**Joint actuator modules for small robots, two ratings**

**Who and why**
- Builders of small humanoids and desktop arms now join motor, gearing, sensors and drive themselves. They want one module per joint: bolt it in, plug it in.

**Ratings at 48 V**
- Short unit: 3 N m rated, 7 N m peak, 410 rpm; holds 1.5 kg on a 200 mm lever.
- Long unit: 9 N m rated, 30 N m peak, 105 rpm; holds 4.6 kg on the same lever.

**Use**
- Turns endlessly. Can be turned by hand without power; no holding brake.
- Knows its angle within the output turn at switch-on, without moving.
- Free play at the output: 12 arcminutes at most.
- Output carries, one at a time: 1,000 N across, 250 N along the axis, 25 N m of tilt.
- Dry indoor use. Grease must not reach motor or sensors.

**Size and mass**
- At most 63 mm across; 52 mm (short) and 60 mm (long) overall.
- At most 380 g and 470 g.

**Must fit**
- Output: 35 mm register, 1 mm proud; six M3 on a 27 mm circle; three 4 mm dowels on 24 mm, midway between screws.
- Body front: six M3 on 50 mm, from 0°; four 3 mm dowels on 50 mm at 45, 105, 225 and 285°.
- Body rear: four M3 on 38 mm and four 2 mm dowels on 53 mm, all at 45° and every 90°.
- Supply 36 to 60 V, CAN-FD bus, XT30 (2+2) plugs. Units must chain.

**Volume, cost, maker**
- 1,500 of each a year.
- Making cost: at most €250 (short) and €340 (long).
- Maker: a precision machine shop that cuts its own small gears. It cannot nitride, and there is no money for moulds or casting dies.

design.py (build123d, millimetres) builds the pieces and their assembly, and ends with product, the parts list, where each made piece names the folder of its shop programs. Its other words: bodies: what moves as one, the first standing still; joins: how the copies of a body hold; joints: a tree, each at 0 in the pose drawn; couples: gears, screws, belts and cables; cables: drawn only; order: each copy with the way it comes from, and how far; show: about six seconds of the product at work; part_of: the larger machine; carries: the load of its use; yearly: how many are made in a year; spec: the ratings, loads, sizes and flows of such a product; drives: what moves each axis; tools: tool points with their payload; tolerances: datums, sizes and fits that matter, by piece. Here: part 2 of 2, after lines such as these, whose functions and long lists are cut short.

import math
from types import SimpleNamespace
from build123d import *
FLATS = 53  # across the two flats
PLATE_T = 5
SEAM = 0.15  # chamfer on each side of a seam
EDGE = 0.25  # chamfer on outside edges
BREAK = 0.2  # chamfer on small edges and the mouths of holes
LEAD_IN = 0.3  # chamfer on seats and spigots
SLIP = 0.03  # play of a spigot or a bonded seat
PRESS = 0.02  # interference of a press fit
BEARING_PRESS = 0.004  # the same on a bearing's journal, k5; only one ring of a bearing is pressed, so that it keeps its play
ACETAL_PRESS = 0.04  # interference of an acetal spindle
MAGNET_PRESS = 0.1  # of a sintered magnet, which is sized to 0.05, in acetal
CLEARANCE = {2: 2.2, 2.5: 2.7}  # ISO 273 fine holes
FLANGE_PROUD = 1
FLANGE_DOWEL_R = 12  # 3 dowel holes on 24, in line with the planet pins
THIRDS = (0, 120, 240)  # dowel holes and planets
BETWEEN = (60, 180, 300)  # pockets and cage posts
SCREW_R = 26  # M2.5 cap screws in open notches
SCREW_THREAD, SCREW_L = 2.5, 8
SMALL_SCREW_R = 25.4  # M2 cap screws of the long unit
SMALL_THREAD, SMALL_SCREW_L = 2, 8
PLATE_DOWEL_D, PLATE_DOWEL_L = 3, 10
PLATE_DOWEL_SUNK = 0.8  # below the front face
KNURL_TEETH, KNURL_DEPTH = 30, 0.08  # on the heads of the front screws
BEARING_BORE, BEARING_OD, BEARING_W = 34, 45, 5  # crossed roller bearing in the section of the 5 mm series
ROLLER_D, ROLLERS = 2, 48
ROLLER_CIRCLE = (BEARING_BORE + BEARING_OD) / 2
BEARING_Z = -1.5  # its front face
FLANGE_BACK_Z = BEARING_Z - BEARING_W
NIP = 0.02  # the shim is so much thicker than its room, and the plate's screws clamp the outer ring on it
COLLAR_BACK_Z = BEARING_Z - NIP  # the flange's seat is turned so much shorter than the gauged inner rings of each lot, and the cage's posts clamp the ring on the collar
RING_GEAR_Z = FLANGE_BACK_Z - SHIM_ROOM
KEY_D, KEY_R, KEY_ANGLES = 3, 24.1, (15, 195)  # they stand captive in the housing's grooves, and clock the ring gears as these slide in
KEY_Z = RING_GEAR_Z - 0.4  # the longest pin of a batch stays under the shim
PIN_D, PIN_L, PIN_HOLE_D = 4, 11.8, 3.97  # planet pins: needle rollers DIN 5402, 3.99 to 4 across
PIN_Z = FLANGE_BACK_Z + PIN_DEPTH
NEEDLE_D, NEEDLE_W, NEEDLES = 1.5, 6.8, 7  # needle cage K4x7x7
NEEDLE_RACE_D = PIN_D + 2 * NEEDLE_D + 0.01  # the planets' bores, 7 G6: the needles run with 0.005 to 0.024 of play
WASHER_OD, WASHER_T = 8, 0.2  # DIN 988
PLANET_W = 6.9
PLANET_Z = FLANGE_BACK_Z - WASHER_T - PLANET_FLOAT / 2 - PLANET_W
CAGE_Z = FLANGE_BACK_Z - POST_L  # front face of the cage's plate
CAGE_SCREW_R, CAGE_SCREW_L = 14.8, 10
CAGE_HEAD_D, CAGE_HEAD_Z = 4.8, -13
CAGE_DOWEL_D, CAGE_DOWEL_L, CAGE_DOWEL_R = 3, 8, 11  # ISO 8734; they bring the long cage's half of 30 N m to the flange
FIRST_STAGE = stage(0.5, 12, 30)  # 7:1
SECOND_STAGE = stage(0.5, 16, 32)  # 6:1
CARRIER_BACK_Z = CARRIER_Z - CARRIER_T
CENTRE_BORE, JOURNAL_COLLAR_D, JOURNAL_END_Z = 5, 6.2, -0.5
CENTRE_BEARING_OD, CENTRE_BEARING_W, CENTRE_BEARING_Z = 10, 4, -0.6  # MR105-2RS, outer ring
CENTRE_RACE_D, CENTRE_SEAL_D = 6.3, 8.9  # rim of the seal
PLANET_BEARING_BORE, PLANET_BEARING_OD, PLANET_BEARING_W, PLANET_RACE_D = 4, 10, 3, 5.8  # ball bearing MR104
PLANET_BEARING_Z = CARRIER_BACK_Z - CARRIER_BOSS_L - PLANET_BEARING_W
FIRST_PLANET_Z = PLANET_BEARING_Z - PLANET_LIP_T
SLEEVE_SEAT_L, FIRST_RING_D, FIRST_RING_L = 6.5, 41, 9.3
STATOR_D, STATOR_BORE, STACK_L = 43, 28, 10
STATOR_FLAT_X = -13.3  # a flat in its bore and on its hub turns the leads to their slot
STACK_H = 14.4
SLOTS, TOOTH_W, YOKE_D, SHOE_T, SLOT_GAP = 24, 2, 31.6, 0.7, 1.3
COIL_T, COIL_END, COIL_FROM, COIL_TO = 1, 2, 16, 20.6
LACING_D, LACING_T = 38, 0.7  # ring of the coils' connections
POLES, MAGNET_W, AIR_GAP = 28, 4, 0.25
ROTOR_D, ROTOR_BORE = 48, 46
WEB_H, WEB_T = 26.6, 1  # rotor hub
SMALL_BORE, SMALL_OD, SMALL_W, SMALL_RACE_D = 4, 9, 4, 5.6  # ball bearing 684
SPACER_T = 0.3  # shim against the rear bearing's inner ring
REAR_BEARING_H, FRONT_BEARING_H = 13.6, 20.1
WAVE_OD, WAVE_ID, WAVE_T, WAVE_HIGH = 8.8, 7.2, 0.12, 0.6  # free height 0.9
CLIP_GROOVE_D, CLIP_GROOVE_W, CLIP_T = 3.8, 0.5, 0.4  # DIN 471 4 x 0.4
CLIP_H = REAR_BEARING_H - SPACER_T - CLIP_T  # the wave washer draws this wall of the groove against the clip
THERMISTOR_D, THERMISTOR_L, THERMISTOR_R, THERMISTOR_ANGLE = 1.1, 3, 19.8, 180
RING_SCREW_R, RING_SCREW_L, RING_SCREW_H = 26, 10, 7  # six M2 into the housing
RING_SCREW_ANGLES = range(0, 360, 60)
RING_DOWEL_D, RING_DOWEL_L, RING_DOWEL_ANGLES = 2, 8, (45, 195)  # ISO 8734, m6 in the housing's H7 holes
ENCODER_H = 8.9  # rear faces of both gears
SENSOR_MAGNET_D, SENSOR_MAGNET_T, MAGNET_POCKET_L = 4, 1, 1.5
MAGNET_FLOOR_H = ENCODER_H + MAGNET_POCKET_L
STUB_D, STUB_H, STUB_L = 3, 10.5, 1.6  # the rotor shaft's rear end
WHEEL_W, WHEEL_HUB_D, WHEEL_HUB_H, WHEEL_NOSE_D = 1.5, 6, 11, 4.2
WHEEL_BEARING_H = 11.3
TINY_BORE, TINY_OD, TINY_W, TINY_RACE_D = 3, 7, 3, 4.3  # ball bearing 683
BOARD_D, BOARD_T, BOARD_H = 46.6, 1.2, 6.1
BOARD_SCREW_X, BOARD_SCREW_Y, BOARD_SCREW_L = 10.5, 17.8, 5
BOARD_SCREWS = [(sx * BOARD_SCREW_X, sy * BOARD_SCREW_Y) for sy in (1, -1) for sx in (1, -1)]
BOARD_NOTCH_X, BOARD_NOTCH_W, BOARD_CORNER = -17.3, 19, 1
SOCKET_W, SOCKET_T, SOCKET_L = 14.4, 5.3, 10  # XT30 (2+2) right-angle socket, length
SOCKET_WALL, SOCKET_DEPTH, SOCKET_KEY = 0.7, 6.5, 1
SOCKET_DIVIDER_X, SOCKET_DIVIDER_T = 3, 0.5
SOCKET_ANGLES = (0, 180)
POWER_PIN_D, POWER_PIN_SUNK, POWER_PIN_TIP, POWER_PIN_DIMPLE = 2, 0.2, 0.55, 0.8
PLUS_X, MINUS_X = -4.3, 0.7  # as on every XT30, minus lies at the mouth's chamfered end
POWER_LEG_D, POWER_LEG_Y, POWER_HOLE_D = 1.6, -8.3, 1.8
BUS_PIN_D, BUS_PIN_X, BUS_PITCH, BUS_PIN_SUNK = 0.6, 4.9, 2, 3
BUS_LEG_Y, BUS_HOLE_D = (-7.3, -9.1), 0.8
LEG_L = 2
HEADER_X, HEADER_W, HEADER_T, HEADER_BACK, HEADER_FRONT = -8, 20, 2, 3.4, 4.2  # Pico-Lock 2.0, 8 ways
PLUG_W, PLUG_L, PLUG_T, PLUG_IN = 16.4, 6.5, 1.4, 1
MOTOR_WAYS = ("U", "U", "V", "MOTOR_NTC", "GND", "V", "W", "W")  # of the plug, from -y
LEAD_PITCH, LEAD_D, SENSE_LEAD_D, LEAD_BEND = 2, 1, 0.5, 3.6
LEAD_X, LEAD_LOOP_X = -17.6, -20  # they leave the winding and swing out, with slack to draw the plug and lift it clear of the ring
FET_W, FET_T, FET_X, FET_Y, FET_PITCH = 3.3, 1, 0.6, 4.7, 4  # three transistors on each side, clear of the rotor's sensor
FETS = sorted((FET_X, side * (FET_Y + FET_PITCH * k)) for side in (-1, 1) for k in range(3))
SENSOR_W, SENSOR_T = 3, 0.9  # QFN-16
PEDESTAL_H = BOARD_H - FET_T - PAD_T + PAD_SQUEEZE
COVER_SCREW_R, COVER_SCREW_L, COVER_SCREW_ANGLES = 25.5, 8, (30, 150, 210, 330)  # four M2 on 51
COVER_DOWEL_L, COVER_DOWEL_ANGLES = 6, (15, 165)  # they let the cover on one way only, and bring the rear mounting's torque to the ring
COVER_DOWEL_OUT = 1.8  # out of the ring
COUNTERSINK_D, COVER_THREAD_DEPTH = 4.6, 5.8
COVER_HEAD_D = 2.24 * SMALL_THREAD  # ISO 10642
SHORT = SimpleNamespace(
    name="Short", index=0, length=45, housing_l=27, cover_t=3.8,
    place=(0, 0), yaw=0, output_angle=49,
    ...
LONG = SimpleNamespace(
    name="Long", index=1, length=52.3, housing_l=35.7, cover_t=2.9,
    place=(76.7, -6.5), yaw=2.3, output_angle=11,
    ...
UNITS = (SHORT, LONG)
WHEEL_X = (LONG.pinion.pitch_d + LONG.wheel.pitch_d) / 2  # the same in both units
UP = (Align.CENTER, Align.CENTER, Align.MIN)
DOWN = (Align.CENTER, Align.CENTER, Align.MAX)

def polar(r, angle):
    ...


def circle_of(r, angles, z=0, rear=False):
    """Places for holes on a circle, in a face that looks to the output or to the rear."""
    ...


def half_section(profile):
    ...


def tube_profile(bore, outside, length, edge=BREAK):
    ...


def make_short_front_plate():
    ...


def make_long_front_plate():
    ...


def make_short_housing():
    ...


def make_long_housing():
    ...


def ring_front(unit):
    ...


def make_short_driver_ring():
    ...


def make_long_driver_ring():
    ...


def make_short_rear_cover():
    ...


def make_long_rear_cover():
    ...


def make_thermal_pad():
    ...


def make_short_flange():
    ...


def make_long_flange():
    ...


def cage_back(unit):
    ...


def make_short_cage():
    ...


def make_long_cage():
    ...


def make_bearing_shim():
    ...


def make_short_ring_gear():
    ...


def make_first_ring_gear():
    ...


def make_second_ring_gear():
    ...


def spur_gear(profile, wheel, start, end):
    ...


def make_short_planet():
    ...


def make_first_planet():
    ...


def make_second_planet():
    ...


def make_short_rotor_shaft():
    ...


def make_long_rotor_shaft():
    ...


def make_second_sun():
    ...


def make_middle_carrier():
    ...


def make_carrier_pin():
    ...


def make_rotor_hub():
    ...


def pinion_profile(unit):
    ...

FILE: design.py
def wheel_profile(unit):
    top, spindle, pocket = WHEEL_BEARING_H + TINY_W, TINY_BORE + ACETAL_PRESS, SENSOR_MAGNET_D - MAGNET_PRESS
    return [(0, top), (spindle, top, LEAD_IN), (spindle, WHEEL_BEARING_H), (WHEEL_NOSE_D, WHEEL_BEARING_H), (WHEEL_NOSE_D, WHEEL_HUB_H), (WHEEL_HUB_D, WHEEL_HUB_H),
            (WHEEL_HUB_D, ENCODER_H + WHEEL_W), (unit.wheel.tip_d, ENCODER_H + WHEEL_W, SEAM), (unit.wheel.tip_d, ENCODER_H, SEAM),
            (pocket, ENCODER_H, LEAD_IN), (pocket, MAGNET_FLOOR_H), (0, MAGNET_FLOOR_H)]


def make_short_encoder_pinion():
    return spur_gear(pinion_profile(SHORT), SHORT.pinion, ENCODER_H, STUB_H + STUB_L)


def make_long_encoder_pinion():
    return spur_gear(pinion_profile(LONG), LONG.pinion, ENCODER_H, STUB_H + STUB_L)


def make_short_encoder_wheel():
    return spur_gear(wheel_profile(SHORT), SHORT.wheel, ENCODER_H, ENCODER_H + WHEEL_W)


def make_long_encoder_wheel():
    return spur_gear(wheel_profile(LONG), LONG.wheel, ENCODER_H, ENCODER_H + WHEEL_W)


# ================================================================ driver board
def board_outline():
    with BuildSketch() as sketch:
        Circle(BOARD_D / 2)
        with Locations((BOARD_NOTCH_X, 0)):
            Rectangle(BOARD_D, BOARD_NOTCH_W, align=(Align.MAX, Align.CENTER), mode=Mode.SUBTRACT)
        fillet([v for v in sketch.vertices() if v.X < 0], BOARD_CORNER)
    return sketch.sketch


def socket_legs():
    """(x, y, leg, hole) of a socket's legs, from the middle of its mouth: plus, minus, CAN low, CAN high."""
    return [(x, POWER_LEG_Y, POWER_LEG_D, POWER_HOLE_D) for x in (PLUS_X, MINUS_X)] + [(BUS_PIN_X, y, BUS_PIN_D, BUS_HOLE_D) for y in BUS_LEG_Y]


def make_driver_board():
    with BuildPart() as board:
        extrude(board_outline(), amount=BOARD_T)
        with Locations(BOARD_SCREWS):
            Hole(CLEARANCE[SMALL_THREAD] / 2)
        for x, y, _, hole in socket_legs():
            with Locations((x, FLATS / 2 + y), (-x, -FLATS / 2 - y)):
                Hole(hole / 2)
    return board.part


# ================================================================ bought parts
def turned(profile):
    with BuildPart() as part:
        revolve(half_section(profile), Axis.Z)
    return part.part


def plain_ring(bore, outside, length):
    return turned([(bore, 0), (outside, 0), (outside, length), (bore, length)])


def pin(d, length):
    return turned([(0, 0), (d, 0, 0.1 * d), (d, length, 0.1 * d), (0, length)])


def cap_screw(d, length, knurled=False):
    """ISO 4762."""
    head, key = {2: (3.8, 1.5), 2.5: (4.5, 2)}[d]
    with BuildPart() as screw:
        revolve(half_section([(0, d), (head, d, 0.08 * d), (head, 0), (d, 0), (d, -length, 0.12 * d), (0, -length)]), Axis.Z)
        with BuildSketch(Plane.XY.offset(d)):
            RegularPolygon(key / 2, 6, major_radius=False)
        extrude(amount=-0.55 * d, mode=Mode.SUBTRACT)
        if knurled:
            with BuildSketch(Plane.XY.offset(d)):
                with PolarLocations(head / 2, KNURL_TEETH):
                    RegularPolygon(KNURL_DEPTH, 4)
            extrude(amount=-0.8 * d, mode=Mode.SUBTRACT)
    return screw.part


def make_cover_screw():
    """ISO 10642 M2."""
    d, head, key = SMALL_THREAD, COVER_HEAD_D, 1.3
    with BuildPart() as screw:
        revolve(half_section([(0, 0), (head, 0), (d, (d - head) / 2), (d, -COVER_SCREW_L, 0.1 * d), (0, -COVER_SCREW_L)]), Axis.Z)
        with BuildSketch():
            RegularPolygon(key / 2, 6, major_radius=False)
        extrude(amount=-0.44 * d, mode=Mode.SUBTRACT)
    return screw.part


def output_race(profile):
    with BuildPart() as race:
        revolve(half_section(profile), Axis.Z)
        with BuildSketch(Plane.XZ):  # the square track of the crossed rollers
            with Locations((ROLLER_CIRCLE / 2, BEARING_W / 2)):
                Rectangle(ROLLER_D + PRESS, ROLLER_D + PRESS, rotation=45)
        revolve(axis=Axis.Z, mode=Mode.SUBTRACT)
    return race.part


def make_output_bearing_inner_ring():
    return output_race(tube_profile(BEARING_BORE, ROLLER_CIRCLE - 0.5 * ROLLER_D, BEARING_W, EDGE))


def make_output_bearing_outer_ring():
    """With a seal on each side."""
    land, lip = (ROLLER_CIRCLE + k * ROLLER_D for k in (0.5, -0.4))
    side = [(BEARING_OD, 0, EDGE), (land, 0), (land, 0.3), (lip, 0.3), (lip, 0.6), (land, 0.6)]
    return output_race(side + [(d, BEARING_W - z, *edge) for d, z, *edge in reversed(side)])


def make_output_bearing_rollers():
    with BuildPart() as rollers:
        with BuildSketch(Plane.XZ):  # their separator
            with Locations((ROLLER_CIRCLE / 2, BEARING_W / 2)):
                Rectangle(0.2 * ROLLER_D, 0.4 * ROLLER_D)
        revolve(axis=Axis.Z)
        for first, lean in enumerate((45, -45)):
            with Locations((0, 0, BEARING_W / 2)):
                with PolarLocations(ROLLER_CIRCLE / 2, ROLLERS // 2, first * 360 / ROLLERS):
                    Cylinder(ROLLER_D / 2, 0.95 * ROLLER_D, rotation=(0, lean, 0))
    return rollers.part


def inner_ring(bore, race, width):
    return turned([(bore, width, SEAM), (race, width), (race, 0), (bore, 0, SEAM)])


def outer_ring(race, outside, width):
    return turned([(race, width), (outside, width, EDGE), (outside, 0, EDGE), (race, 0)])


def make_centre_bearing_seals():
    return turned([(d, z) for d, z in ((CENTRE_RACE_D + 0.1, 0.2), (CENTRE_SEAL_D, 0.2), (CENTRE_SEAL_D, CENTRE_BEARING_W - 0.2), (CENTRE_RACE_D + 0.1, CENTRE_BEARING_W - 0.2))])


def make_needle_cage():
    middle = (PIN_D + NEEDLE_RACE_D) / 4
    with BuildPart() as cage:
        Cylinder(middle + 0.25 * NEEDLE_D, NEEDLE_W, align=UP)
        Hole(middle - 0.2 * NEEDLE_D)
        with Locations((0, 0, NEEDLE_W / 2)):
            with PolarLocations(middle, NEEDLES):
                Cylinder(NEEDLE_D / 2, NEEDLE_W - 1)
    return cage.part


def make_wave_washer():
    wave = (WAVE_HIGH - WAVE_T) / 2
    rims = [Edge.make_spline([(*polar(d / 2, a), wave + wave * math.cos(math.radians(3 * a))) for a in range(0, 360, 10)], periodic=True) for d in (WAVE_ID, WAVE_OD)]
    with BuildPart() as washer:
        extrude(Face.make_surface_from_curves(*rims), amount=WAVE_T, dir=(0, 0, 1))
    return washer.part


def make_circlip():
    inner, band, lug, lug_w, gap, hole = CLIP_GROOVE_D / 2, 0.9, 2.2, 1.7, 0.8, 1
    across = (gap + lug_w) / 2
    with BuildPart() as clip:
        with BuildSketch():
            with Locations((0, 0.2 * band)):
                Circle(inner + 0.8 * band)
            with Locations((-across, -0.6 * inner), (across, -0.6 * inner)):
                Rectangle(lug_w, inner + lug, align=(Align.CENTER, Align.MAX))
            Circle(inner + lug, mode=Mode.INTERSECT)
            Circle(inner, mode=Mode.SUBTRACT)
            Rectangle(gap, inner + 2 * lug, align=(Align.CENTER, Align.MAX), mode=Mode.SUBTRACT)
            with Locations([(x, -math.sqrt((inner + lug - hole) ** 2 - across**2)) for x in (-across, across)]):
                Circle(hole / 2, mode=Mode.SUBTRACT)
        extrude(amount=CLIP_T)
    return clip.part


def make_stator_stack():
    with BuildPart() as stack:
        with BuildSketch():
            Circle(STATOR_D / 2)
            Circle(STATOR_D / 2 - SHOE_T, mode=Mode.SUBTRACT)
            with PolarLocations(STATOR_D / 2, SLOTS):
                Rectangle(4 * SHOE_T, SLOT_GAP, mode=Mode.SUBTRACT)
            with PolarLocations((YOKE_D + STATOR_D - SHOE_T) / 4 - 0.25, SLOTS, 180 / SLOTS):
                Rectangle((STATOR_D - SHOE_T - YOKE_D) / 2 + 0.5, TOOTH_W)
            Circle(YOKE_D / 2)
            Circle(STATOR_BORE / 2, mode=Mode.SUBTRACT)
            with Locations((STATOR_FLAT_X, 0)):
                Rectangle(1, STATOR_BORE / 3, align=(Align.MAX, Align.CENTER))
        extrude(amount=STACK_L)
    return stack.part


def make_stator_windings():
    with BuildPart(mode=Mode.PRIVATE) as coil:
        with BuildSketch(Plane.YZ.offset(COIL_FROM)):
            with Locations((0, STACK_L / 2)):
                RectangleRounded(TOOTH_W + 2 * COIL_T, STACK_L + 2 * COIL_END - LACING_T, 1.5 * COIL_T)
                Rectangle(TOOTH_W, STACK_L, mode=Mode.SUBTRACT)
        extrude(amount=COIL_TO - COIL_FROM)
    with BuildPart() as windings:
        with BuildSketch(Plane.XY.offset(-COIL_END)):
            Circle(LACING_D / 2)
            Circle(COIL_FROM + BREAK, mode=Mode.SUBTRACT)
        extrude(amount=LACING_T)
        with PolarLocations(0, SLOTS, 180 / SLOTS):
            add(coil.part)
    return windings.part


def make_rotor_yoke():
    return turned([(ROTOR_BORE, WEB_H - STACK_H, EDGE), (ROTOR_D, WEB_H - STACK_H), (ROTOR_D, 0), (ROTOR_BORE, 0)])


def make_rotor_magnets():
    """28 poles, held together by a thin bed of resin."""
    with BuildPart() as magnets:
        with BuildSketch():
            with PolarLocations(ROTOR_BORE / 2, POLES):
                Rectangle(ROTOR_BORE - STATOR_D, MAGNET_W)
            Circle(STATOR_D / 2 + AIR_GAP, mode=Mode.SUBTRACT)
            Circle(ROTOR_BORE / 2, mode=Mode.INTERSECT)
        extrude(amount=STACK_L)
        with BuildSketch():
            Circle(ROTOR_BORE / 2)
            Circle(ROTOR_BORE / 2 - SEAM, mode=Mode.SUBTRACT)
        extrude(amount=STACK_L)
    return magnets.part


def make_socket_contacts():
    """The mouth faces +y; the socket hangs under the board, and its legs stand up through it."""
    heights = [-SOCKET_T / 2] * 2 + [(k * BUS_PITCH - SOCKET_T) / 2 for k in (1, -1)]
    with BuildPart() as contacts:
        for (x, y, leg, _), z in zip(socket_legs(), heights):
            d, sunk = (POWER_PIN_D, POWER_PIN_SUNK) if leg == POWER_LEG_D else (BUS_PIN_D + 0.1, BUS_PIN_SUNK)
            with BuildPart(mode=Mode.PRIVATE) as blade:
                Cylinder(d / 2, 0.6 * leg - y - sunk, align=DOWN)
                fillet(blade.edges().sort_by(Axis.Z)[-1], POWER_PIN_TIP * d / POWER_PIN_D)
                if leg == POWER_LEG_D:
                    Hole(POWER_PIN_DIMPLE / 2, POWER_PIN_DIMPLE)
            with Locations(Location((x, -sunk, z), (-90, 0, 0))):
                add(blade.part)
            with Locations((x, y, z)):
                Cylinder(leg / 2, LEG_L - z, align=UP)
    return contacts.part


def make_socket_body():
    left, right = SOCKET_WALL - SOCKET_W / 2, SOCKET_W / 2 - SOCKET_WALL
    with BuildPart() as body:
        with BuildSketch(Plane.XZ):
            with Locations((0, -SOCKET_T / 2)):
                RectangleRounded(SOCKET_W, SOCKET_T, LEAD_IN)
        extrude(amount=SOCKET_L)
        fillet(body.faces().sort_by(Axis.Y)[-1].edges(), BREAK)
        with BuildSketch(Plane.XZ) as mouths:
            with Locations((left, -SOCKET_T / 2)):
                Rectangle(SOCKET_DIVIDER_X - SOCKET_DIVIDER_T / 2 - left, SOCKET_T - 2 * SOCKET_WALL, align=(Align.MIN, Align.CENTER))
            chamfer(mouths.vertices().group_by(Axis.X)[-1], SOCKET_KEY)
            with Locations((right, -SOCKET_T / 2)):
                Rectangle(right - SOCKET_DIVIDER_X - SOCKET_DIVIDER_T / 2, SOCKET_T - 2 * SOCKET_WALL, align=(Align.MAX, Align.CENTER))
        extrude(amount=SOCKET_DEPTH, mode=Mode.SUBTRACT)
        add(make_socket_contacts(), mode=Mode.SUBTRACT)
    return body.part


def make_motor_plug(width=PLUG_W):
    """One corner is cut off as its key."""
    with BuildPart() as plug:
        with BuildSketch(Plane.YZ.offset(PLUG_IN)) as end:
            with Locations((0, -HEADER_T / 2)):
                Rectangle(width, PLUG_T)
            chamfer(end.vertices().group_by(Axis.X)[-1].sort_by(Axis.Y)[0], PLUG_T / 2)
        extrude(amount=-PLUG_L)
    return plug.part


def make_motor_header():
    with BuildPart() as header:
        with Locations(((HEADER_BACK - HEADER_FRONT) / 2, 0)):
            Box(HEADER_BACK + HEADER_FRONT, HEADER_W, HEADER_T, align=DOWN)
        add(make_motor_plug(PLUG_W - 2 * PRESS), mode=Mode.SUBTRACT)
    return header.part


def chip(width, height):
    with BuildPart() as package:
        Box(width, width, height, align=UP)
    return package.part


# ================================================================ places
def front(unit, z=0, angle=0):
    """A level on a unit's axis, from its front face."""
    return Pos(*unit.place, FLATS / 2) * Rot(0, 0, unit.yaw) * Rot(90, 0, 0) * Pos(0, 0, z) * Rot(0, 0, angle)


def rear(unit, h=0, angle=0):
    """A height on a unit's axis, from its rear face."""
    return front(unit, h - unit.length, angle)


def sun_angle(gears, carrier):
    return 180 / gears.sun.teeth + carrier * gears.ratio


def output(unit, z=0):
    return front(unit, z, unit.output_angle)


MIDDLE_ANGLE = sun_angle(SECOND_STAGE, LONG.output_angle)


def rotor_angle(unit):
    return sun_angle(unit.input, unit.output_angle if unit is SHORT else MIDDLE_ANGLE)


def rotor(unit, h=0):
    return rear(unit, h, rotor_angle(unit))


def wheel(unit, h=0):
    return rear(unit, h) * Pos(WHEEL_X, 0) * Rot(0, 0, (180 - rotor_angle(unit) * unit.pinion.teeth) / unit.wheel.teeth)


def planets(unit, gears, carrier, z):
    """The three planets' places, each turned into mesh."""
    return [front(unit, z, carrier + a) * Pos(gears.pin_r, 0) * Rot(0, 0, -(carrier + a) * gears.ring.teeth / gears.planet.teeth) for a in THIRDS]


def output_planets(unit, z):
    return planets(unit, unit.output, unit.output_angle, z)


def first_planets(z):
    return planets(LONG, FIRST_STAGE, MIDDLE_ANGLE, z)


def sockets(unit):
    return [rear(unit, BOARD_H, a) * Pos(0, FLATS / 2) for a in SOCKET_ANGLES]


if __name__ == "__main__":
    bearing_shim, rotor_hub, driver_board, thermal_pad = make_bearing_shim(), make_rotor_hub(), make_driver_board(), make_thermal_pad()
    short_planet, first_planet, second_planet, carrier_pin = make_short_planet(), make_first_planet(), make_second_planet(), make_carrier_pin()
    output_inner, output_outer, output_rollers = make_output_bearing_inner_ring(), make_output_bearing_outer_ring(), make_output_bearing_rollers()
    small_inner, small_outer = inner_ring(SMALL_BORE, SMALL_RACE_D, SMALL_W), outer_ring(SMALL_RACE_D + 0.3, SMALL_OD, SMALL_W)
    planet_inner, planet_outer = inner_ring(PLANET_BEARING_BORE, PLANET_RACE_D, PLANET_BEARING_W), outer_ring(PLANET_RACE_D + 0.3, PLANET_BEARING_OD, PLANET_BEARING_W)
    tiny_inner, tiny_outer = inner_ring(TINY_BORE, TINY_RACE_D, TINY_W), outer_ring(TINY_RACE_D + 0.3, TINY_OD, TINY_W)
    needle_cage, planet_pin, thrust_washer = make_needle_cage(), pin(PIN_D, PIN_L), plain_ring(PIN_D + SLIP, WASHER_OD, WASHER_T)
    spacer, wave_washer, circlip = plain_ring(SMALL_BORE + SLIP, SMALL_RACE_D, SPACER_T), make_wave_washer(), make_circlip()
    stack, windings, yoke, magnets = make_stator_stack(), make_stator_windings(), make_rotor_yoke(), make_rotor_magnets()
    thermistor, sensor_magnet = pin(THERMISTOR_D, THERMISTOR_L), turned([(0, 0), (SENSOR_MAGNET_D, 0, SEAM), (SENSOR_MAGNET_D, SENSOR_MAGNET_T, SEAM), (0, SENSOR_MAGNET_T)])
    socket_body, socket_contacts, header, plug = make_socket_body(), make_socket_contacts(), make_motor_header(), make_motor_plug()
    transistor, sensor = chip(FET_W, FET_T), chip(SENSOR_W, SENSOR_T)
    short_key, long_key, plate_dowel, ring_dowel = pin(KEY_D, SHORT.key_l), pin(KEY_D, LONG.key_l), pin(PLATE_DOWEL_D, PLATE_DOWEL_L), pin(RING_DOWEL_D, RING_DOWEL_L)
    front_screw, small_screw = cap_screw(SCREW_THREAD, SCREW_L, knurled=True), cap_screw(SMALL_THREAD, SMALL_SCREW_L, knurled=True)
    ring_screw, board_screw, cover_screw = cap_screw(SMALL_THREAD, RING_SCREW_L), cap_screw(SMALL_THREAD, BOARD_SCREW_L), make_cover_screw()
    cage_screw, cage_dowel, cover_dowel = cap_screw(SCREW_THREAD, CAGE_SCREW_L), pin(CAGE_DOWEL_D, CAGE_DOWEL_L), pin(RING_DOWEL_D, COVER_DOWEL_L)
    centre_z = CENTRE_BEARING_Z - CENTRE_BEARING_W

    assembly = Compound(children=[
        front(SHORT, -PLATE_T) * make_short_housing(),  # Short housing-1
        front(LONG, -PLATE_T) * make_long_housing(),  # Long housing-1
        front(SHORT) * make_short_front_plate(),  # Short front plate-1
        front(LONG) * make_long_front_plate(),  # Long front plate-1
        rear(SHORT) * make_short_driver_ring(),  # Short driver ring-1
        rear(LONG) * make_long_driver_ring(),  # Long driver ring-1
        rear(SHORT) * make_short_rear_cover(),  # Short rear cover-1
        rear(LONG) * make_long_rear_cover(),  # Long rear cover-1

        output(SHORT) * make_short_flange(),  # Short flange-1
        output(LONG) * make_long_flange(),  # Long flange-1
        output(SHORT, cage_back(SHORT)) * make_short_cage(),  # Short cage-1
        output(LONG, cage_back(LONG)) * make_long_cage(),  # Long cage-1
        *[output(LONG) * at * cage_dowel for at in circle_of(CAGE_DOWEL_R, LONG.cage_dowels, FLANGE_BACK_Z - CAGE_DOWEL_L / 2)],  # Cage dowel
        *[front(u, RING_GEAR_Z) * bearing_shim for u in UNITS],  # Bearing shim
        *[output(u, FLANGE_BACK_Z) * output_inner for u in UNITS],  # Output bearing inner ring
        *[front(u, FLANGE_BACK_Z) * output_outer for u in UNITS],  # Output bearing outer ring
        *[front(u, FLANGE_BACK_Z) * output_rollers for u in UNITS],  # Output bearing rollers
        *[at * planet_pin for u in UNITS for at in output_planets(u, PIN_Z - PIN_L)],  # Planet pin
        *[at * thrust_washer for u in UNITS for z in (FLANGE_BACK_Z - WASHER_T, CAGE_Z) for at in output_planets(u, z)],  # Thrust washer
        *[at * needle_cage for u in UNITS for at in output_planets(u, PLANET_Z + (PLANET_W - NEEDLE_W) / 2)],  # Needle cage
        *[output(u) * at * cage_screw for u in UNITS for at in circle_of(CAGE_SCREW_R, BETWEEN, CAGE_HEAD_Z, rear=True)],  # Cage screw
        front(SHORT, RING_GEAR_Z - SHORT.ring_gear_l) * make_short_ring_gear(),  # Short ring gear-1
        *[at * short_planet for at in output_planets(SHORT, PLANET_Z)],  # Short planet
        *[front(SHORT) * at * short_key for at in circle_of(KEY_R, KEY_ANGLES, KEY_Z - SHORT.key_l)],  # Short key pin
        front(LONG, RING_GEAR_Z - LONG.ring_gear_l) * make_second_ring_gear(),  # Second ring gear-1
        front(LONG, RING_GEAR_Z - LONG.ring_gear_l - FIRST_RING_L) * make_first_ring_gear(),  # First ring gear-1
        *[front(LONG) * at * long_key for at in circle_of(KEY_R, KEY_ANGLES, KEY_Z - LONG.key_l)],  # Long key pin
        *[at * second_planet for at in output_planets(LONG, PLANET_Z)],  # Second planet
        front(LONG, 0, MIDDLE_ANGLE) * make_second_sun(),  # Second sun-1
        front(LONG, centre_z, MIDDLE_ANGLE) * inner_ring(CENTRE_BORE, CENTRE_RACE_D, CENTRE_BEARING_W),  # Centre bearing inner ring-1
        output(LONG, centre_z) * outer_ring(CENTRE_SEAL_D, CENTRE_BEARING_OD, CENTRE_BEARING_W),  # Centre bearing outer ring-1
        output(LONG, centre_z) * make_centre_bearing_seals(),  # Centre bearing seals-1
        front(LONG, CARRIER_BACK_Z, MIDDLE_ANGLE) * make_middle_carrier(),  # Middle carrier-1
        *[at * first_planet for at in first_planets(FIRST_PLANET_Z)],  # First planet
        *[at * planet_inner for at in first_planets(PLANET_BEARING_Z)],  # Planet bearing inner ring
        *[at * planet_outer for at in first_planets(PLANET_BEARING_Z)],  # Planet bearing outer ring
        *[at * carrier_pin for at in first_planets(PLANET_BEARING_Z)],  # Carrier pin
        rotor(SHORT) * make_short_rotor_shaft(),  # Short rotor shaft-1
        rotor(LONG) * make_long_rotor_shaft(),  # Long rotor shaft-1
        *[rotor(u) * rotor_hub for u in UNITS],  # Rotor hub
        *[rotor(u, STACK_H) * yoke for u in UNITS],  # Rotor yoke
        *[rotor(u, STACK_H) * magnets for u in UNITS],  # Rotor magnets
        *[rear(u, STACK_H) * stack for u in UNITS],  # Stator stack
        *[rear(u, STACK_H) * windings for u in UNITS],  # Stator windings
        *[rear(u, STACK_H - COIL_END, THERMISTOR_ANGLE) * Pos(THERMISTOR_R, 0) * thermistor for u in UNITS],  # Thermistor
        *[rotor(u, h) * small_inner for u in UNITS for h in (REAR_BEARING_H, FRONT_BEARING_H)],  # Rotor bearing inner ring
        *[rear(u, h) * small_outer for u in UNITS for h in (REAR_BEARING_H, FRONT_BEARING_H)],  # Rotor bearing outer ring
        *[rear(u, FRONT_BEARING_H - WAVE_HIGH) * wave_washer for u in UNITS],  # Wave washer
        *[rotor(u, REAR_BEARING_H - SPACER_T) * spacer for u in UNITS],  # Rotor shim
        *[rotor(u, CLIP_H) * circlip for u in UNITS],  # Circlip
        rotor(SHORT) * make_short_encoder_pinion(),  # Short encoder pinion-1
        rotor(LONG) * make_long_encoder_pinion(),  # Long encoder pinion-1
        wheel(SHORT) * make_short_encoder_wheel(),  # Short encoder wheel-1
        wheel(LONG) * make_long_encoder_wheel(),  # Long encoder wheel-1
        *[wheel(u, WHEEL_BEARING_H) * tiny_inner for u in UNITS],  # Wheel bearing inner ring
        *[wheel(u, WHEEL_BEARING_H) * tiny_outer for u in UNITS],  # Wheel bearing outer ring
        *[at(u, MAGNET_FLOOR_H - SENSOR_MAGNET_T) * sensor_magnet for u in UNITS for at in (rotor, wheel)],  # Encoder magnet
        *[rear(u, BOARD_H) * driver_board for u in UNITS],  # Driver board
        *[rear(u, BOARD_H + BOARD_T) * Pos(x, 0) * sensor for u in UNITS for x in (0, WHEEL_X)],  # Encoder chip
        *[rear(u, BOARD_H - FET_T) * Pos(x, y) * transistor for u in UNITS for x, y in FETS],  # Transistor
        *[at * socket_body for u in UNITS for at in sockets(u)],  # Socket body
        *[at * socket_contacts for u in UNITS for at in sockets(u)],  # Socket contacts
        *[rear(u, BOARD_H) * Pos(HEADER_X, 0) * header for u in UNITS],  # Motor header
        *[rear(u, BOARD_H) * Pos(HEADER_X, 0) * plug for u in UNITS],  # Motor plug
        *[rear(u, PEDESTAL_H) * Pos(FET_X, 0) * thermal_pad for u in UNITS],  # Thermal pad
        *[front(u) * at * front_screw for u in UNITS for at in circle_of(SCREW_R, u.screws, -u.notch_depth)],  # Front screw
        *[front(LONG) * at * small_screw for at in circle_of(SMALL_SCREW_R, LONG.small_screws, -LONG.notch_depth)],  # Small front screw
        *[front(LONG) * at * plate_dowel for at in circle_of(SCREW_R, LONG.dowels, -PLATE_DOWEL_SUNK - PLATE_DOWEL_L)],  # Plate dowel
        *[rear(u) * at * ring_dowel for u in UNITS for at in circle_of(RING_SCREW_R, RING_DOWEL_ANGLES, ring_front(u) - RING_DOWEL_L / 2)],  # Ring dowel
        *[rear(u) * at * cover_dowel for u in UNITS for at in circle_of(RING_SCREW_R, COVER_DOWEL_ANGLES, u.cover_t - COVER_DOWEL_OUT)],  # Cover dowel
        *[rear(u) * at * ring_screw for u in UNITS for at in circle_of(RING_SCREW_R, RING_SCREW_ANGLES, RING_SCREW_H, rear=True)],  # Ring screw
        *[rear(u, BOARD_H) * Location((x, y, 0), (180, 0, 0)) * board_screw for u in UNITS for x, y in BOARD_SCREWS],  # Board screw
        *[rear(u) * at * cover_screw for u in UNITS for at in circle_of(COVER_SCREW_R, COVER_SCREW_ANGLES, (COUNTERSINK_D - COVER_HEAD_D) / 2, rear=True)],  # Cover screw
    ])


# ================================================================ the product
def point(place, x=0, y=0, z=0):
    return list((place * Pos(x, y, z)).position)


def way(unit, x=0, y=0, z=1):
    return list((front(unit) * Pos(x, y, z)).position - front(unit).position)


def own(unit, piece):
    """The copy of a piece that only this unit has."""
    return f"{unit.name} {piece}-1"


def each(unit, piece, count=1):
    """This unit's copies of a piece that both units have."""
    return [f"{piece}-{unit.index * count + k + 1}" for k in range(count)]


def one(unit, piece):
    return each(unit, piece)[0]


def numbered(piece, count):
    return [f"{piece}-{k + 1}" for k in range(count)]


def output_planet_copies(unit):
    return numbered("Short planet" if unit is SHORT else "Second planet", 3)


def output_ring_gear(unit):
    return "Short ring gear-1" if unit is SHORT else "Second ring gear-1"


def made(material, finish, *names):
    return {name: {"folder": name.lower().replace(" ", "_"), "material": material, "finish": finish} for name in names}


def bought(name, material, finish, grams, **more):
    return {"bought": name, "material": material, "finish": finish, "grams": grams, **more}


def bodies(unit):
    u = unit.name.lower()
    magnet = each(unit, "Encoder magnet", 2)
    found = {
        f"{u} output": [own(unit, "flange"), own(unit, "cage"), one(unit, "Output bearing inner ring"), *each(unit, "Planet pin", 3),
                        *each(unit, "Thrust washer", 6), *each(unit, "Cage screw", 3)],
        f"{u} rotor": [own(unit, "rotor shaft"), one(unit, "Rotor hub"), one(unit, "Rotor yoke"), one(unit, "Rotor magnets"), one(unit, "Rotor shim"),
                       one(unit, "Circlip"), own(unit, "encoder pinion"), magnet[0], *each(unit, "Rotor bearing inner ring", 2)],
        f"{u} encoder wheel": [own(unit, "encoder wheel"), one(unit, "Wheel bearing inner ring"), magnet[1]],
        **{f"{u} planet {k}": list(pair) for k, pair in enumerate(zip(output_planet_copies(unit), each(unit, "Needle cage", 3)), 1)}}
    if unit is LONG:
        found["long output"] += ["Centre bearing outer ring-1", "Centre bearing seals-1", *numbered("Cage dowel", 3)]
        found["middle carrier"] = ["Middle carrier-1", "Second sun-1", "Centre bearing inner ring-1", *numbered("Carrier pin", 3),
                                   *numbered("Planet bearing inner ring", 3)]
        found |= {f"first planet {k}": [f"First planet-{k}", f"Planet bearing outer ring-{k}"] for k in (1, 2, 3)}
    return found


def joins(unit):
    shell, ring, shaft, board = own(unit, "housing"), own(unit, "driver ring"), own(unit, "rotor shaft"), one(unit, "Driver board")
    magnet = each(unit, "Encoder magnet", 2)
    # The output bearing's inner ring is also wetted with retaining compound
    pressed = [(one(unit, "Output bearing inner ring"), own(unit, "flange")), *[(c, own(unit, "flange")) for c in each(unit, "Planet pin", 3)],
               *[(c, shell) for c in each(unit, "Ring dowel", 2)], *[(c, ring) for c in each(unit, "Cover dowel", 2)],
               (one(unit, "Rotor hub"), shaft), (own(unit, "encoder pinion"), shaft), *[(c, shaft) for c in each(unit, "Rotor bearing inner ring", 2)],
               (one(unit, "Wheel bearing inner ring"), own(unit, "encoder wheel")), (magnet[1], own(unit, "encoder wheel")),
               (one(unit, "Motor plug"), one(unit, "Motor header"))]  # the plug also latches
    # The gears are run in slowly before the ring gears' retaining compound sets, so that each ring centres itself on its planets.
    glued = [(output_ring_gear(unit), shell), *[(c, shell) for c in numbered(f"{unit.name} key pin", 2)],
             (one(unit, "Output bearing outer ring"), own(unit, "front plate")), (each(unit, "Rotor bearing outer ring", 2)[0], ring),
             (one(unit, "Stator stack"), ring), (one(unit, "Rotor yoke"), one(unit, "Rotor hub")), (magnet[0], own(unit, "encoder pinion")),
             (one(unit, "Wheel bearing outer ring"), ring), (one(unit, "Thermistor"), one(unit, "Stator windings")),
             (one(unit, "Thermal pad"), own(unit, "rear cover"))]  # the pad sticks by its own tack, and the cover squeezes it by a fifth
    if unit is LONG:
        glued += [("First ring gear-1", shell), ("Centre bearing outer ring-1", "Long flange-1")]
        pressed += [("Centre bearing inner ring-1", "Second sun-1"), ("Second sun-1", "Middle carrier-1"), *[(c, shell) for c in numbered("Plate dowel", 2)],
                    *[(c, "Long flange-1") for c in numbered("Cage dowel", 3)]]
        for k in (1, 2, 3):
            pressed += [(f"Carrier pin-{k}", "Middle carrier-1"), (f"Planet bearing outer ring-{k}", f"First planet-{k}")]
    soldered = [*each(unit, "Transistor", 6), *each(unit, "Encoder chip", 2), *each(unit, "Socket contacts", 2), one(unit, "Motor header")]
    return [[*pair, "press"] for pair in pressed] + [[*pair, "glue"] for pair in glued] + [[c, board, "solder"] for c in soldered]


def joints(unit):
    u = unit.name.lower()
    hinges = [(f"{u} output", "frame", front(unit)), (f"{u} rotor", "frame", rotor(unit, FRONT_BEARING_H)), (f"{u} encoder wheel", "frame", wheel(unit, WHEEL_BEARING_H)),
              *[(f"{u} planet {k}", f"{u} output", at) for k, at in enumerate(output_planets(unit, PLANET_Z + PLANET_W / 2), 1)]]
    if unit is LONG:
        hinges += [("middle carrier", "long output", front(unit, CENTRE_BEARING_Z)),
                   *[(f"first planet {k}", "middle carrier", at) for k, at in enumerate(first_planets(PLANET_BEARING_Z + PLANET_BEARING_W / 2), 1)]]
    return [{"name": name, "type": "hinge", "on": on, "moves": name, "at": point(at), "axis": way(unit)} for name, on, at in hinges]


def couples(unit):
    u, gears = unit.name.lower(), unit.output
    planet = output_planet_copies(unit)
    meshes = [(f"{u} planet {k}", f"{u} output", -gears.ring.teeth / gears.planet.teeth, c, output_ring_gear(unit)) for k, c in enumerate(planet, 1)]
    if unit is SHORT:
        meshes += [("short rotor", "short output", gears.ratio, "Short rotor shaft-1", planet[0])]
    else:
        meshes += [("middle carrier", "long output", gears.ratio - 1, "Second sun-1", planet[0]),
                   *[(f"first planet {k}", "long output", -gears.ratio * FIRST_STAGE.ring.teeth / FIRST_STAGE.planet.teeth, f"First planet-{k}", "First ring gear-1") for k in (1, 2, 3)],
                   ("long rotor", "long output", unit.ratio, "Long rotor shaft-1", "First planet-1")]
    return ([{"follows": follows, "drive": drive, "ratio": ratio, "between": [a, b], "planet": True} for follows, drive, ratio, a, b in meshes]
            + [{"follows": f"{u} encoder wheel", "drive": f"{u} rotor", "ratio": -unit.pinion.teeth / unit.wheel.teeth,
                "between": [own(unit, "encoder wheel"), own(unit, "encoder pinion")]}])


def leads(unit):
    """Silicone leads from the plug round the board's edge and through the wall: two a phase, and the thermistor's two in the middle."""
    plug_x, plug_h, end_h = HEADER_X + PLUG_IN - PLUG_L, BOARD_H - HEADER_T / 2, STACK_H - COIL_END
    found = []
    for k, name in enumerate(MOTOR_WAYS):
        y, colour = LEAD_PITCH * (k - 3.5), {"U": "red", "V": "yellow", "W": "black"}.get(name, "white")
        d, end, lean = (SENSE_LEAD_D, (-THERMISTOR_R, math.copysign(SENSE_LEAD_D / 2, y)), 0) if colour == "white" else (LEAD_D, (LEAD_X, y), 1)
        through = [["frame", point(rear(unit), plug_x, y, plug_h), way(unit, -1, 0, 0)],
                   ["frame", point(rear(unit), LEAD_LOOP_X + LEAD_BEND, y, plug_h), way(unit, -1, 0, 0)],
                   ["frame", point(rear(unit), LEAD_LOOP_X, y, plug_h + LEAD_BEND), way(unit)],
                   ["frame", point(rear(unit), *end, end_h), way(unit, lean)]]
        found.append({"d": d, "finish": f"{colour} plastic", "through": through})
    return found


def order(unit):
    u = unit.name.lower()

    def ahead(*copies):
        return {"put": list(copies), "from": way(unit), "travel": 60}

    def behind(*copies):
        return {"put": list(copies), "from": way(unit, z=-1), "travel": 60}

    def group(name, first, *steps):
        return {"group": name, "steps": [{"put": [first]}, *steps]}

    washers, magnet = each(unit, "Thrust washer", 6), each(unit, "Encoder magnet", 2)
    rear_bearing, front_bearing = zip(each(unit, "Rotor bearing inner ring", 2), each(unit, "Rotor bearing outer ring", 2))
    steps, centre, middle, gears, plate_screws = [], [], [], [ahead(output_ring_gear(unit))], numbered("Front screw", len(SHORT.screws))
    shim = [behind(one(unit, "Bearing shim"))]  # the short unit's planets keep it on their gear set; the long unit's is laid in the housing
    if unit is LONG:
        steps += [group(f"first planet {k}", f"First planet-{k}", ahead(f"Planet bearing inner ring-{k}", f"Planet bearing outer ring-{k}"),
                        behind(f"Carrier pin-{k}")) for k in (1, 2, 3)]
        steps += [group("first stage", "Middle carrier-1", ahead("Second sun-1"), *[behind(f"@first planet {k}") for k in (1, 2, 3)])]
        centre = [behind("Centre bearing inner ring-1", "Centre bearing outer ring-1", "Centre bearing seals-1"), behind(*numbered("Cage dowel", 3))]
        middle, shim = [behind("@first stage")], []
        gears = [ahead("First ring gear-1"), *gears, ahead(one(unit, "Bearing shim")), ahead(*numbered("Plate dowel", 2))]
        plate_screws = numbered("Front screw", len(SHORT.screws + LONG.screws))[len(SHORT.screws):] + numbered("Small front screw", len(LONG.small_screws))
    return steps + [
        group(f"{u} gear set", own(unit, "flange"), *centre,
              behind(*[one(unit, f"Output bearing {part}") for part in ("inner ring", "outer ring", "rollers")]), behind(*each(unit, "Planet pin", 3)),
              *shim, behind(*washers[:3]), behind(*each(unit, "Needle cage", 3)), behind(*output_planet_copies(unit)),
              behind(*washers[3:]), behind(own(unit, "cage")), behind(*each(unit, "Cage screw", 3)), *middle),
        group(f"{u} rotor", own(unit, "rotor shaft"), behind(one(unit, "Rotor hub")), behind(*front_bearing), behind(one(unit, "Rotor yoke"), one(unit, "Rotor magnets"))),
        group(f"{u} wheel", own(unit, "encoder wheel"), ahead(one(unit, "Wheel bearing inner ring"), one(unit, "Wheel bearing outer ring")), behind(magnet[1])),
        group(f"{u} motor", own(unit, "driver ring"), behind(*each(unit, "Cover dowel", 2)),
              ahead(one(unit, "Stator stack"), one(unit, "Stator windings"), one(unit, "Thermistor")),
              behind(*rear_bearing), ahead(one(unit, "Wave washer")), ahead(f"@{u} rotor"),
              behind(one(unit, "Rotor shim")), behind(one(unit, "Circlip")), behind(own(unit, "encoder pinion")), behind(magnet[0]), behind(f"@{u} wheel")),
        group(f"{u} board", one(unit, "Driver board"), ahead(*each(unit, "Encoder chip", 2)), behind(*each(unit, "Transistor", 6), one(unit, "Motor header")),
              *[behind(*pair) for pair in zip(each(unit, "Socket body", 2), each(unit, "Socket contacts", 2))]),
        group(f"{u} cover", own(unit, "rear cover"), ahead(one(unit, "Thermal pad"))),
        {"put": [own(unit, "housing")]} if unit is SHORT else {"put": [own(unit, "housing")], "from": [0, 0, 1], "travel": 60},
        behind(*each(unit, "Ring dowel", 2)), ahead(*numbered(f"{unit.name} key pin", 2)), *gears,
        ahead(f"@{u} gear set"), ahead(own(unit, "front plate")), ahead(*plate_screws),
        behind(f"@{u} motor"), behind(*each(unit, "Ring screw", 6)), behind(f"@{u} board"), behind(*each(unit, "Board screw", 4)),
        # The plug is crimped to the motor's leads, and came through the ring's slot with the stator
        {"put": [one(unit, "Motor plug")], "path": [way(unit, -PLUG_L + 1, 0, 0), way(unit, z=-30)]},
        behind(f"@{u} cover"), behind(*each(unit, "Cover screw", 4))]


GREY, ORANGE = "#9b9c9b anodised aluminium", "#e2701c anodised aluminium"
MOTOR = "frameless outer-rotor torque motor 43 x 10, 24 slots, 28 poles, bore 28 with a flat, 48 V, 104 rpm/V, 0.33 N m rated, 0.9 N m peak, with NTC 10k thermistor"
# Its static rating gives 47 N m of tilt; 30 N m is permitted.
OUTPUT_BEARING = "crossed roller bearing 34 x 45 x 5, sealed, 2.0 kN dynamic, 2.4 kN static"
PLANET_BEARING = "open ball bearing MR104, 4 x 10 x 3, play MC4, 0.71 kN dynamic, 0.27 kN static"
CENTRE_BEARING = "sealed ball bearing MR105-2RS, 5 x 10 x 4"
SOCKET = "XT30 (2+2) right-angle board socket, 15 A, with two bus contacts"

product = {
    "name": "Planetary joint actuators 57 mm, 10:1 and 42:1",
    "yearly": 1500,
    "pieces": {
        **made("aluminium 6061-T6", GREY, *[f"{u.name} {piece}" for piece in ("housing", "front plate", "driver ring", "rear cover") for u in UNITS]),
        **made("aluminium 7075-T6", ORANGE, "Short flange", "Long flange"),
        **made("aluminium 7075-T6", "aluminium", "Short cage", "Long cage", "Rotor hub"),
        **made("stainless spring steel 301", "stainless steel", "Bearing shim"),
        **made("alloy steel 42CrMo4", "steel", "Short ring gear", "First ring gear", "Second ring gear", "Middle carrier", "Carrier pin"),
        **made("case-hardening steel 16MnCr5", "steel", "Short planet", "First planet", "Second planet", "Second sun", "Short rotor shaft", "Long rotor shaft"),
        **made("stainless steel 303", "stainless steel", "Short encoder pinion", "Long encoder pinion"),
        **made("acetal (POM)", "white plastic", "Short encoder wheel", "Long encoder wheel"),  # they run dry
        **made("FR4", "green plastic", "Driver board"),
        **made("silicone", "#7fa3c4 rubber", "Thermal pad"),  # a soft grade filled with ceramic, 3 W/m K
        "Stator stack": bought(MOTOR, "laminated silicon steel", "steel", 37),
        "Stator windings": bought(MOTOR, "enamelled copper, varnished", "copper", 23),
        "Thermistor": bought(MOTOR, "epoxy", "black plastic", 0.01),
        "Rotor yoke": bought(MOTOR, "steel", "blackened steel", 14.5),
        "Rotor magnets": bought(MOTOR, "neodymium", "nickel", 10.5),
        "Output bearing inner ring": bought(OUTPUT_BEARING, "bearing steel", "ground steel", 9.2),
        "Output bearing outer ring": bought(OUTPUT_BEARING, "bearing steel", "ground steel", 11.1),
        "Output bearing rollers": bought(OUTPUT_BEARING, "steel rollers with a separator", "bright steel", 2.3),
        "Planet bearing inner ring": bought(PLANET_BEARING, "bearing steel", "ground steel", 0.3),
        "Planet bearing outer ring": bought(PLANET_BEARING, "bearing steel", "ground steel", 0.7),
        "Centre bearing inner ring": bought(CENTRE_BEARING, "bearing steel", "ground steel", 0.35),
        "Centre bearing outer ring": bought(CENTRE_BEARING, "bearing steel", "ground steel", 0.5),
        "Centre bearing seals": bought(CENTRE_BEARING, "steel balls between steel-backed seals", "black plastic", 0.35),
        **{f"{use} bearing {ring} ring": {"bought": f"BEARING {size}"} for use, size in (("Rotor", 684), ("Wheel", 683)) for ring in ("inner", "outer")},
        "Needle cage": bought("needle roller and cage bearing K4x7x7, 1.3 kN", "bearing steel needles in a cage", "bright steel", 0.6),
        **{name: bought(f"hardened dowel pin {d} m6 x {length}, steel, ISO 8734", "hardened steel, 60 HRC", "ground steel", grams) for name, d, length, grams in (
            ("Cage dowel", CAGE_DOWEL_D, CAGE_DOWEL_L, 0.44), ("Ring dowel", RING_DOWEL_D, RING_DOWEL_L, 0.2), ("Cover dowel", RING_DOWEL_D, COVER_DOWEL_L, 0.15))},
        "Planet pin": bought("needle roller 4 x 11.8 G2, flat ends, DIN 5402", "bearing steel, 60 HRC", "ground steel", 1.16),
        "Thrust washer": bought("shim ring 4 x 8 x 0.2, hardened steel, DIN 988", "spring steel", "steel", 0.06),
        "Rotor shim": bought("bearing shim ring 4 x 5.6 x 0.3, steel", "steel strip, cold rolled", "steel", 0.03),
        "Wave washer": bought("wave spring washer for bearing 684, 8.8 x 7.2 x 0.12, 7 N", "spring steel", "bright steel", 0.02, flexible=True),
        "Circlip": bought("shaft circlip DIN 471 4 x 0.4, groove 3.8 x 0.5", "spring steel", "blackened spring steel", 0.04, flexible=True),
        "Encoder magnet": bought("sensor disc magnet 4 x 1, neodymium, two poles on its face", "neodymium", "nickel", 0.09),
        "Encoder chip": bought("magnetic angle encoder chip MA600, 16 bit, QFN 3 x 3, 3.3 V", "epoxy on tinned copper", "black plastic", 0.02),
        "Transistor": bought("MOSFET CSD19537Q3, 100 V, 50 A, 3.3 x 3.3", "epoxy on tinned copper", "black plastic", 0.03),
        "Socket body": bought(SOCKET, "PA6", "black plastic", 0.6),
        "Socket contacts": bought(SOCKET, "brass", "gold", 0.7),
        "Motor header": bought("Pico-Lock 2.0 board header, 8 ways, 6 A a contact", "nylon with tinned brass contacts", "black plastic", 0.4),
        "Motor plug": bought("Pico-Lock 2.0 keyed plug, 8 ways, 6 A a contact", "nylon with brass contacts", "white plastic", 0.3),
        "Short key pin": {"bought": "ISO2338 3x6"},
        "Long key pin": {"bought": "ISO2338 3x12"},
        "Plate dowel": {"bought": "ISO2338 3x10"},
        # Every screw is set with medium thread locker, and the reducer's teeth and bearings are greased as they go in
        **{name: {"bought": size, "finish": "blackened steel"} for name, size in (
            ("Front screw", "ISO4762 M2.5x8"), ("Small front screw", "ISO4762 M2x8"), ("Cage screw", "ISO4762 M2.5x10"),
            ("Ring screw", "ISO4762 M2x10"), ("Board screw", "ISO4762 M2x5"), ("Cover screw", "ISO10642 M2x8"))},
    },
    "bodies": {"frame": [own(u, "housing") for u in UNITS], **bodies(SHORT), **bodies(LONG)},
    "joins": joins(SHORT) + joins(LONG),
    "joints": joints(SHORT) + joints(LONG),
    "couples": couples(SHORT) + couples(LONG),
    "drives": [{"joint": f"{u.name.lower()} output", "by": [one(u, "Stator stack"), one(u, "Rotor yoke")], "rated": u.rated, "peak": u.peak,
                "speed": 6 * u.rpm, "brake": False} for u in UNITS],
    # The units are rated by torque: the payload is what rated torque holds on the user's lever of 200, and peak torque speeds it up
    "tools": [{"on": own(u, "flange"), "at": point(front(u, FLANGE_PROUD)), "payload_kg": u.payload} for u in UNITS],
    # Electrics, the same in each unit:
    # 48 V (36 to 60), 9.6 A peak: from the robot's supply through either XT30 (2+2) socket (15 A); the other passes supply and CAN-FD on.
    # The fuse is the supply's, 15 A; the processor shuts the bridge off at 14 A, 65 V, 110 C in the winding or 120 C on the board.
    # Surges: half of the bulk capacitors are damped, so that switching on peaks at 72 V (90 V from 60); an SMBJ60A takes the winding's energy at a trip.
    # All parts on the rail bear 100 V or more. The gate driver's VM pin, which bears 80 V, has a filter and a clamp of its own.
    # 3.3 V, 0.25 A: LTC3638 converter (140 V) on the board, for the STM32G431, both encoders, the CAN transceiver and the two lamps.
    # Gate supply, 15 V, 25 mA: the DRV8353S's own regulator and charge pump.
    # Motor: DRV8353S, six CSD19537Q3 and three four-terminal shunts; two leads a phase (red, yellow, black) to the keyed plug, 6 A a contact.
    # Winding thermistor: the processor's input PA6, by the two white leads in the same plug. Board thermistor: PA7, on the board.
    # Rotor and vernier encoders: two MA600 on the board under their magnets, on the processor's SPI3; no cable.
    # There is no brake, fan or stop input: the robot's stop button cuts the 48 V supply outside.
    # The leads are held by the winding's lacing and the latched plug, and pass a chamfered slot clear of its edges.
    "cables": leads(SHORT) + leads(LONG),
    "order": order(SHORT) + order(LONG),
    "show": [{"move": {"short output": 180, "long output": 90}, "seconds": 1.5}, {"move": {"short output": -90, "long output": -90}, "seconds": 2},
             {"move": {"short output": 360, "long output": 360}, "seconds": 2.5, "steady": True}],
    "part_of": "robot arm or leg",
    "tolerances": {f"{u.name} flange": {"datums": [[0, FLANGE_DOWEL_R, FLANGE_BACK_Z], [(BEARING_BORE + BEARING_PRESS) / 2, 0, BEARING_Z - BEARING_W / 2]],
                                        "features": [{"at": [(BEARING_BORE + u.collar_d) / 4, 0, COLLAR_BACK_Z], "place": NIP / 2}]} for u in UNITS},
    "carries": [{"on": [own(u, "flange")], "newtons": 1000} for u in UNITS],
    "spec": {"grams": SHORT.grams + LONG.grams, "volts": 48,
             "loads": [{"joint": f"{u.name.lower()} output", "newton_metres": u.peak} for u in UNITS]
             + [{"on": own(u, "flange"), "newtons": 250, "way": way(u, z=-1), "at": point(front(u, FLANGE_PROUD))} for u in UNITS]},
}
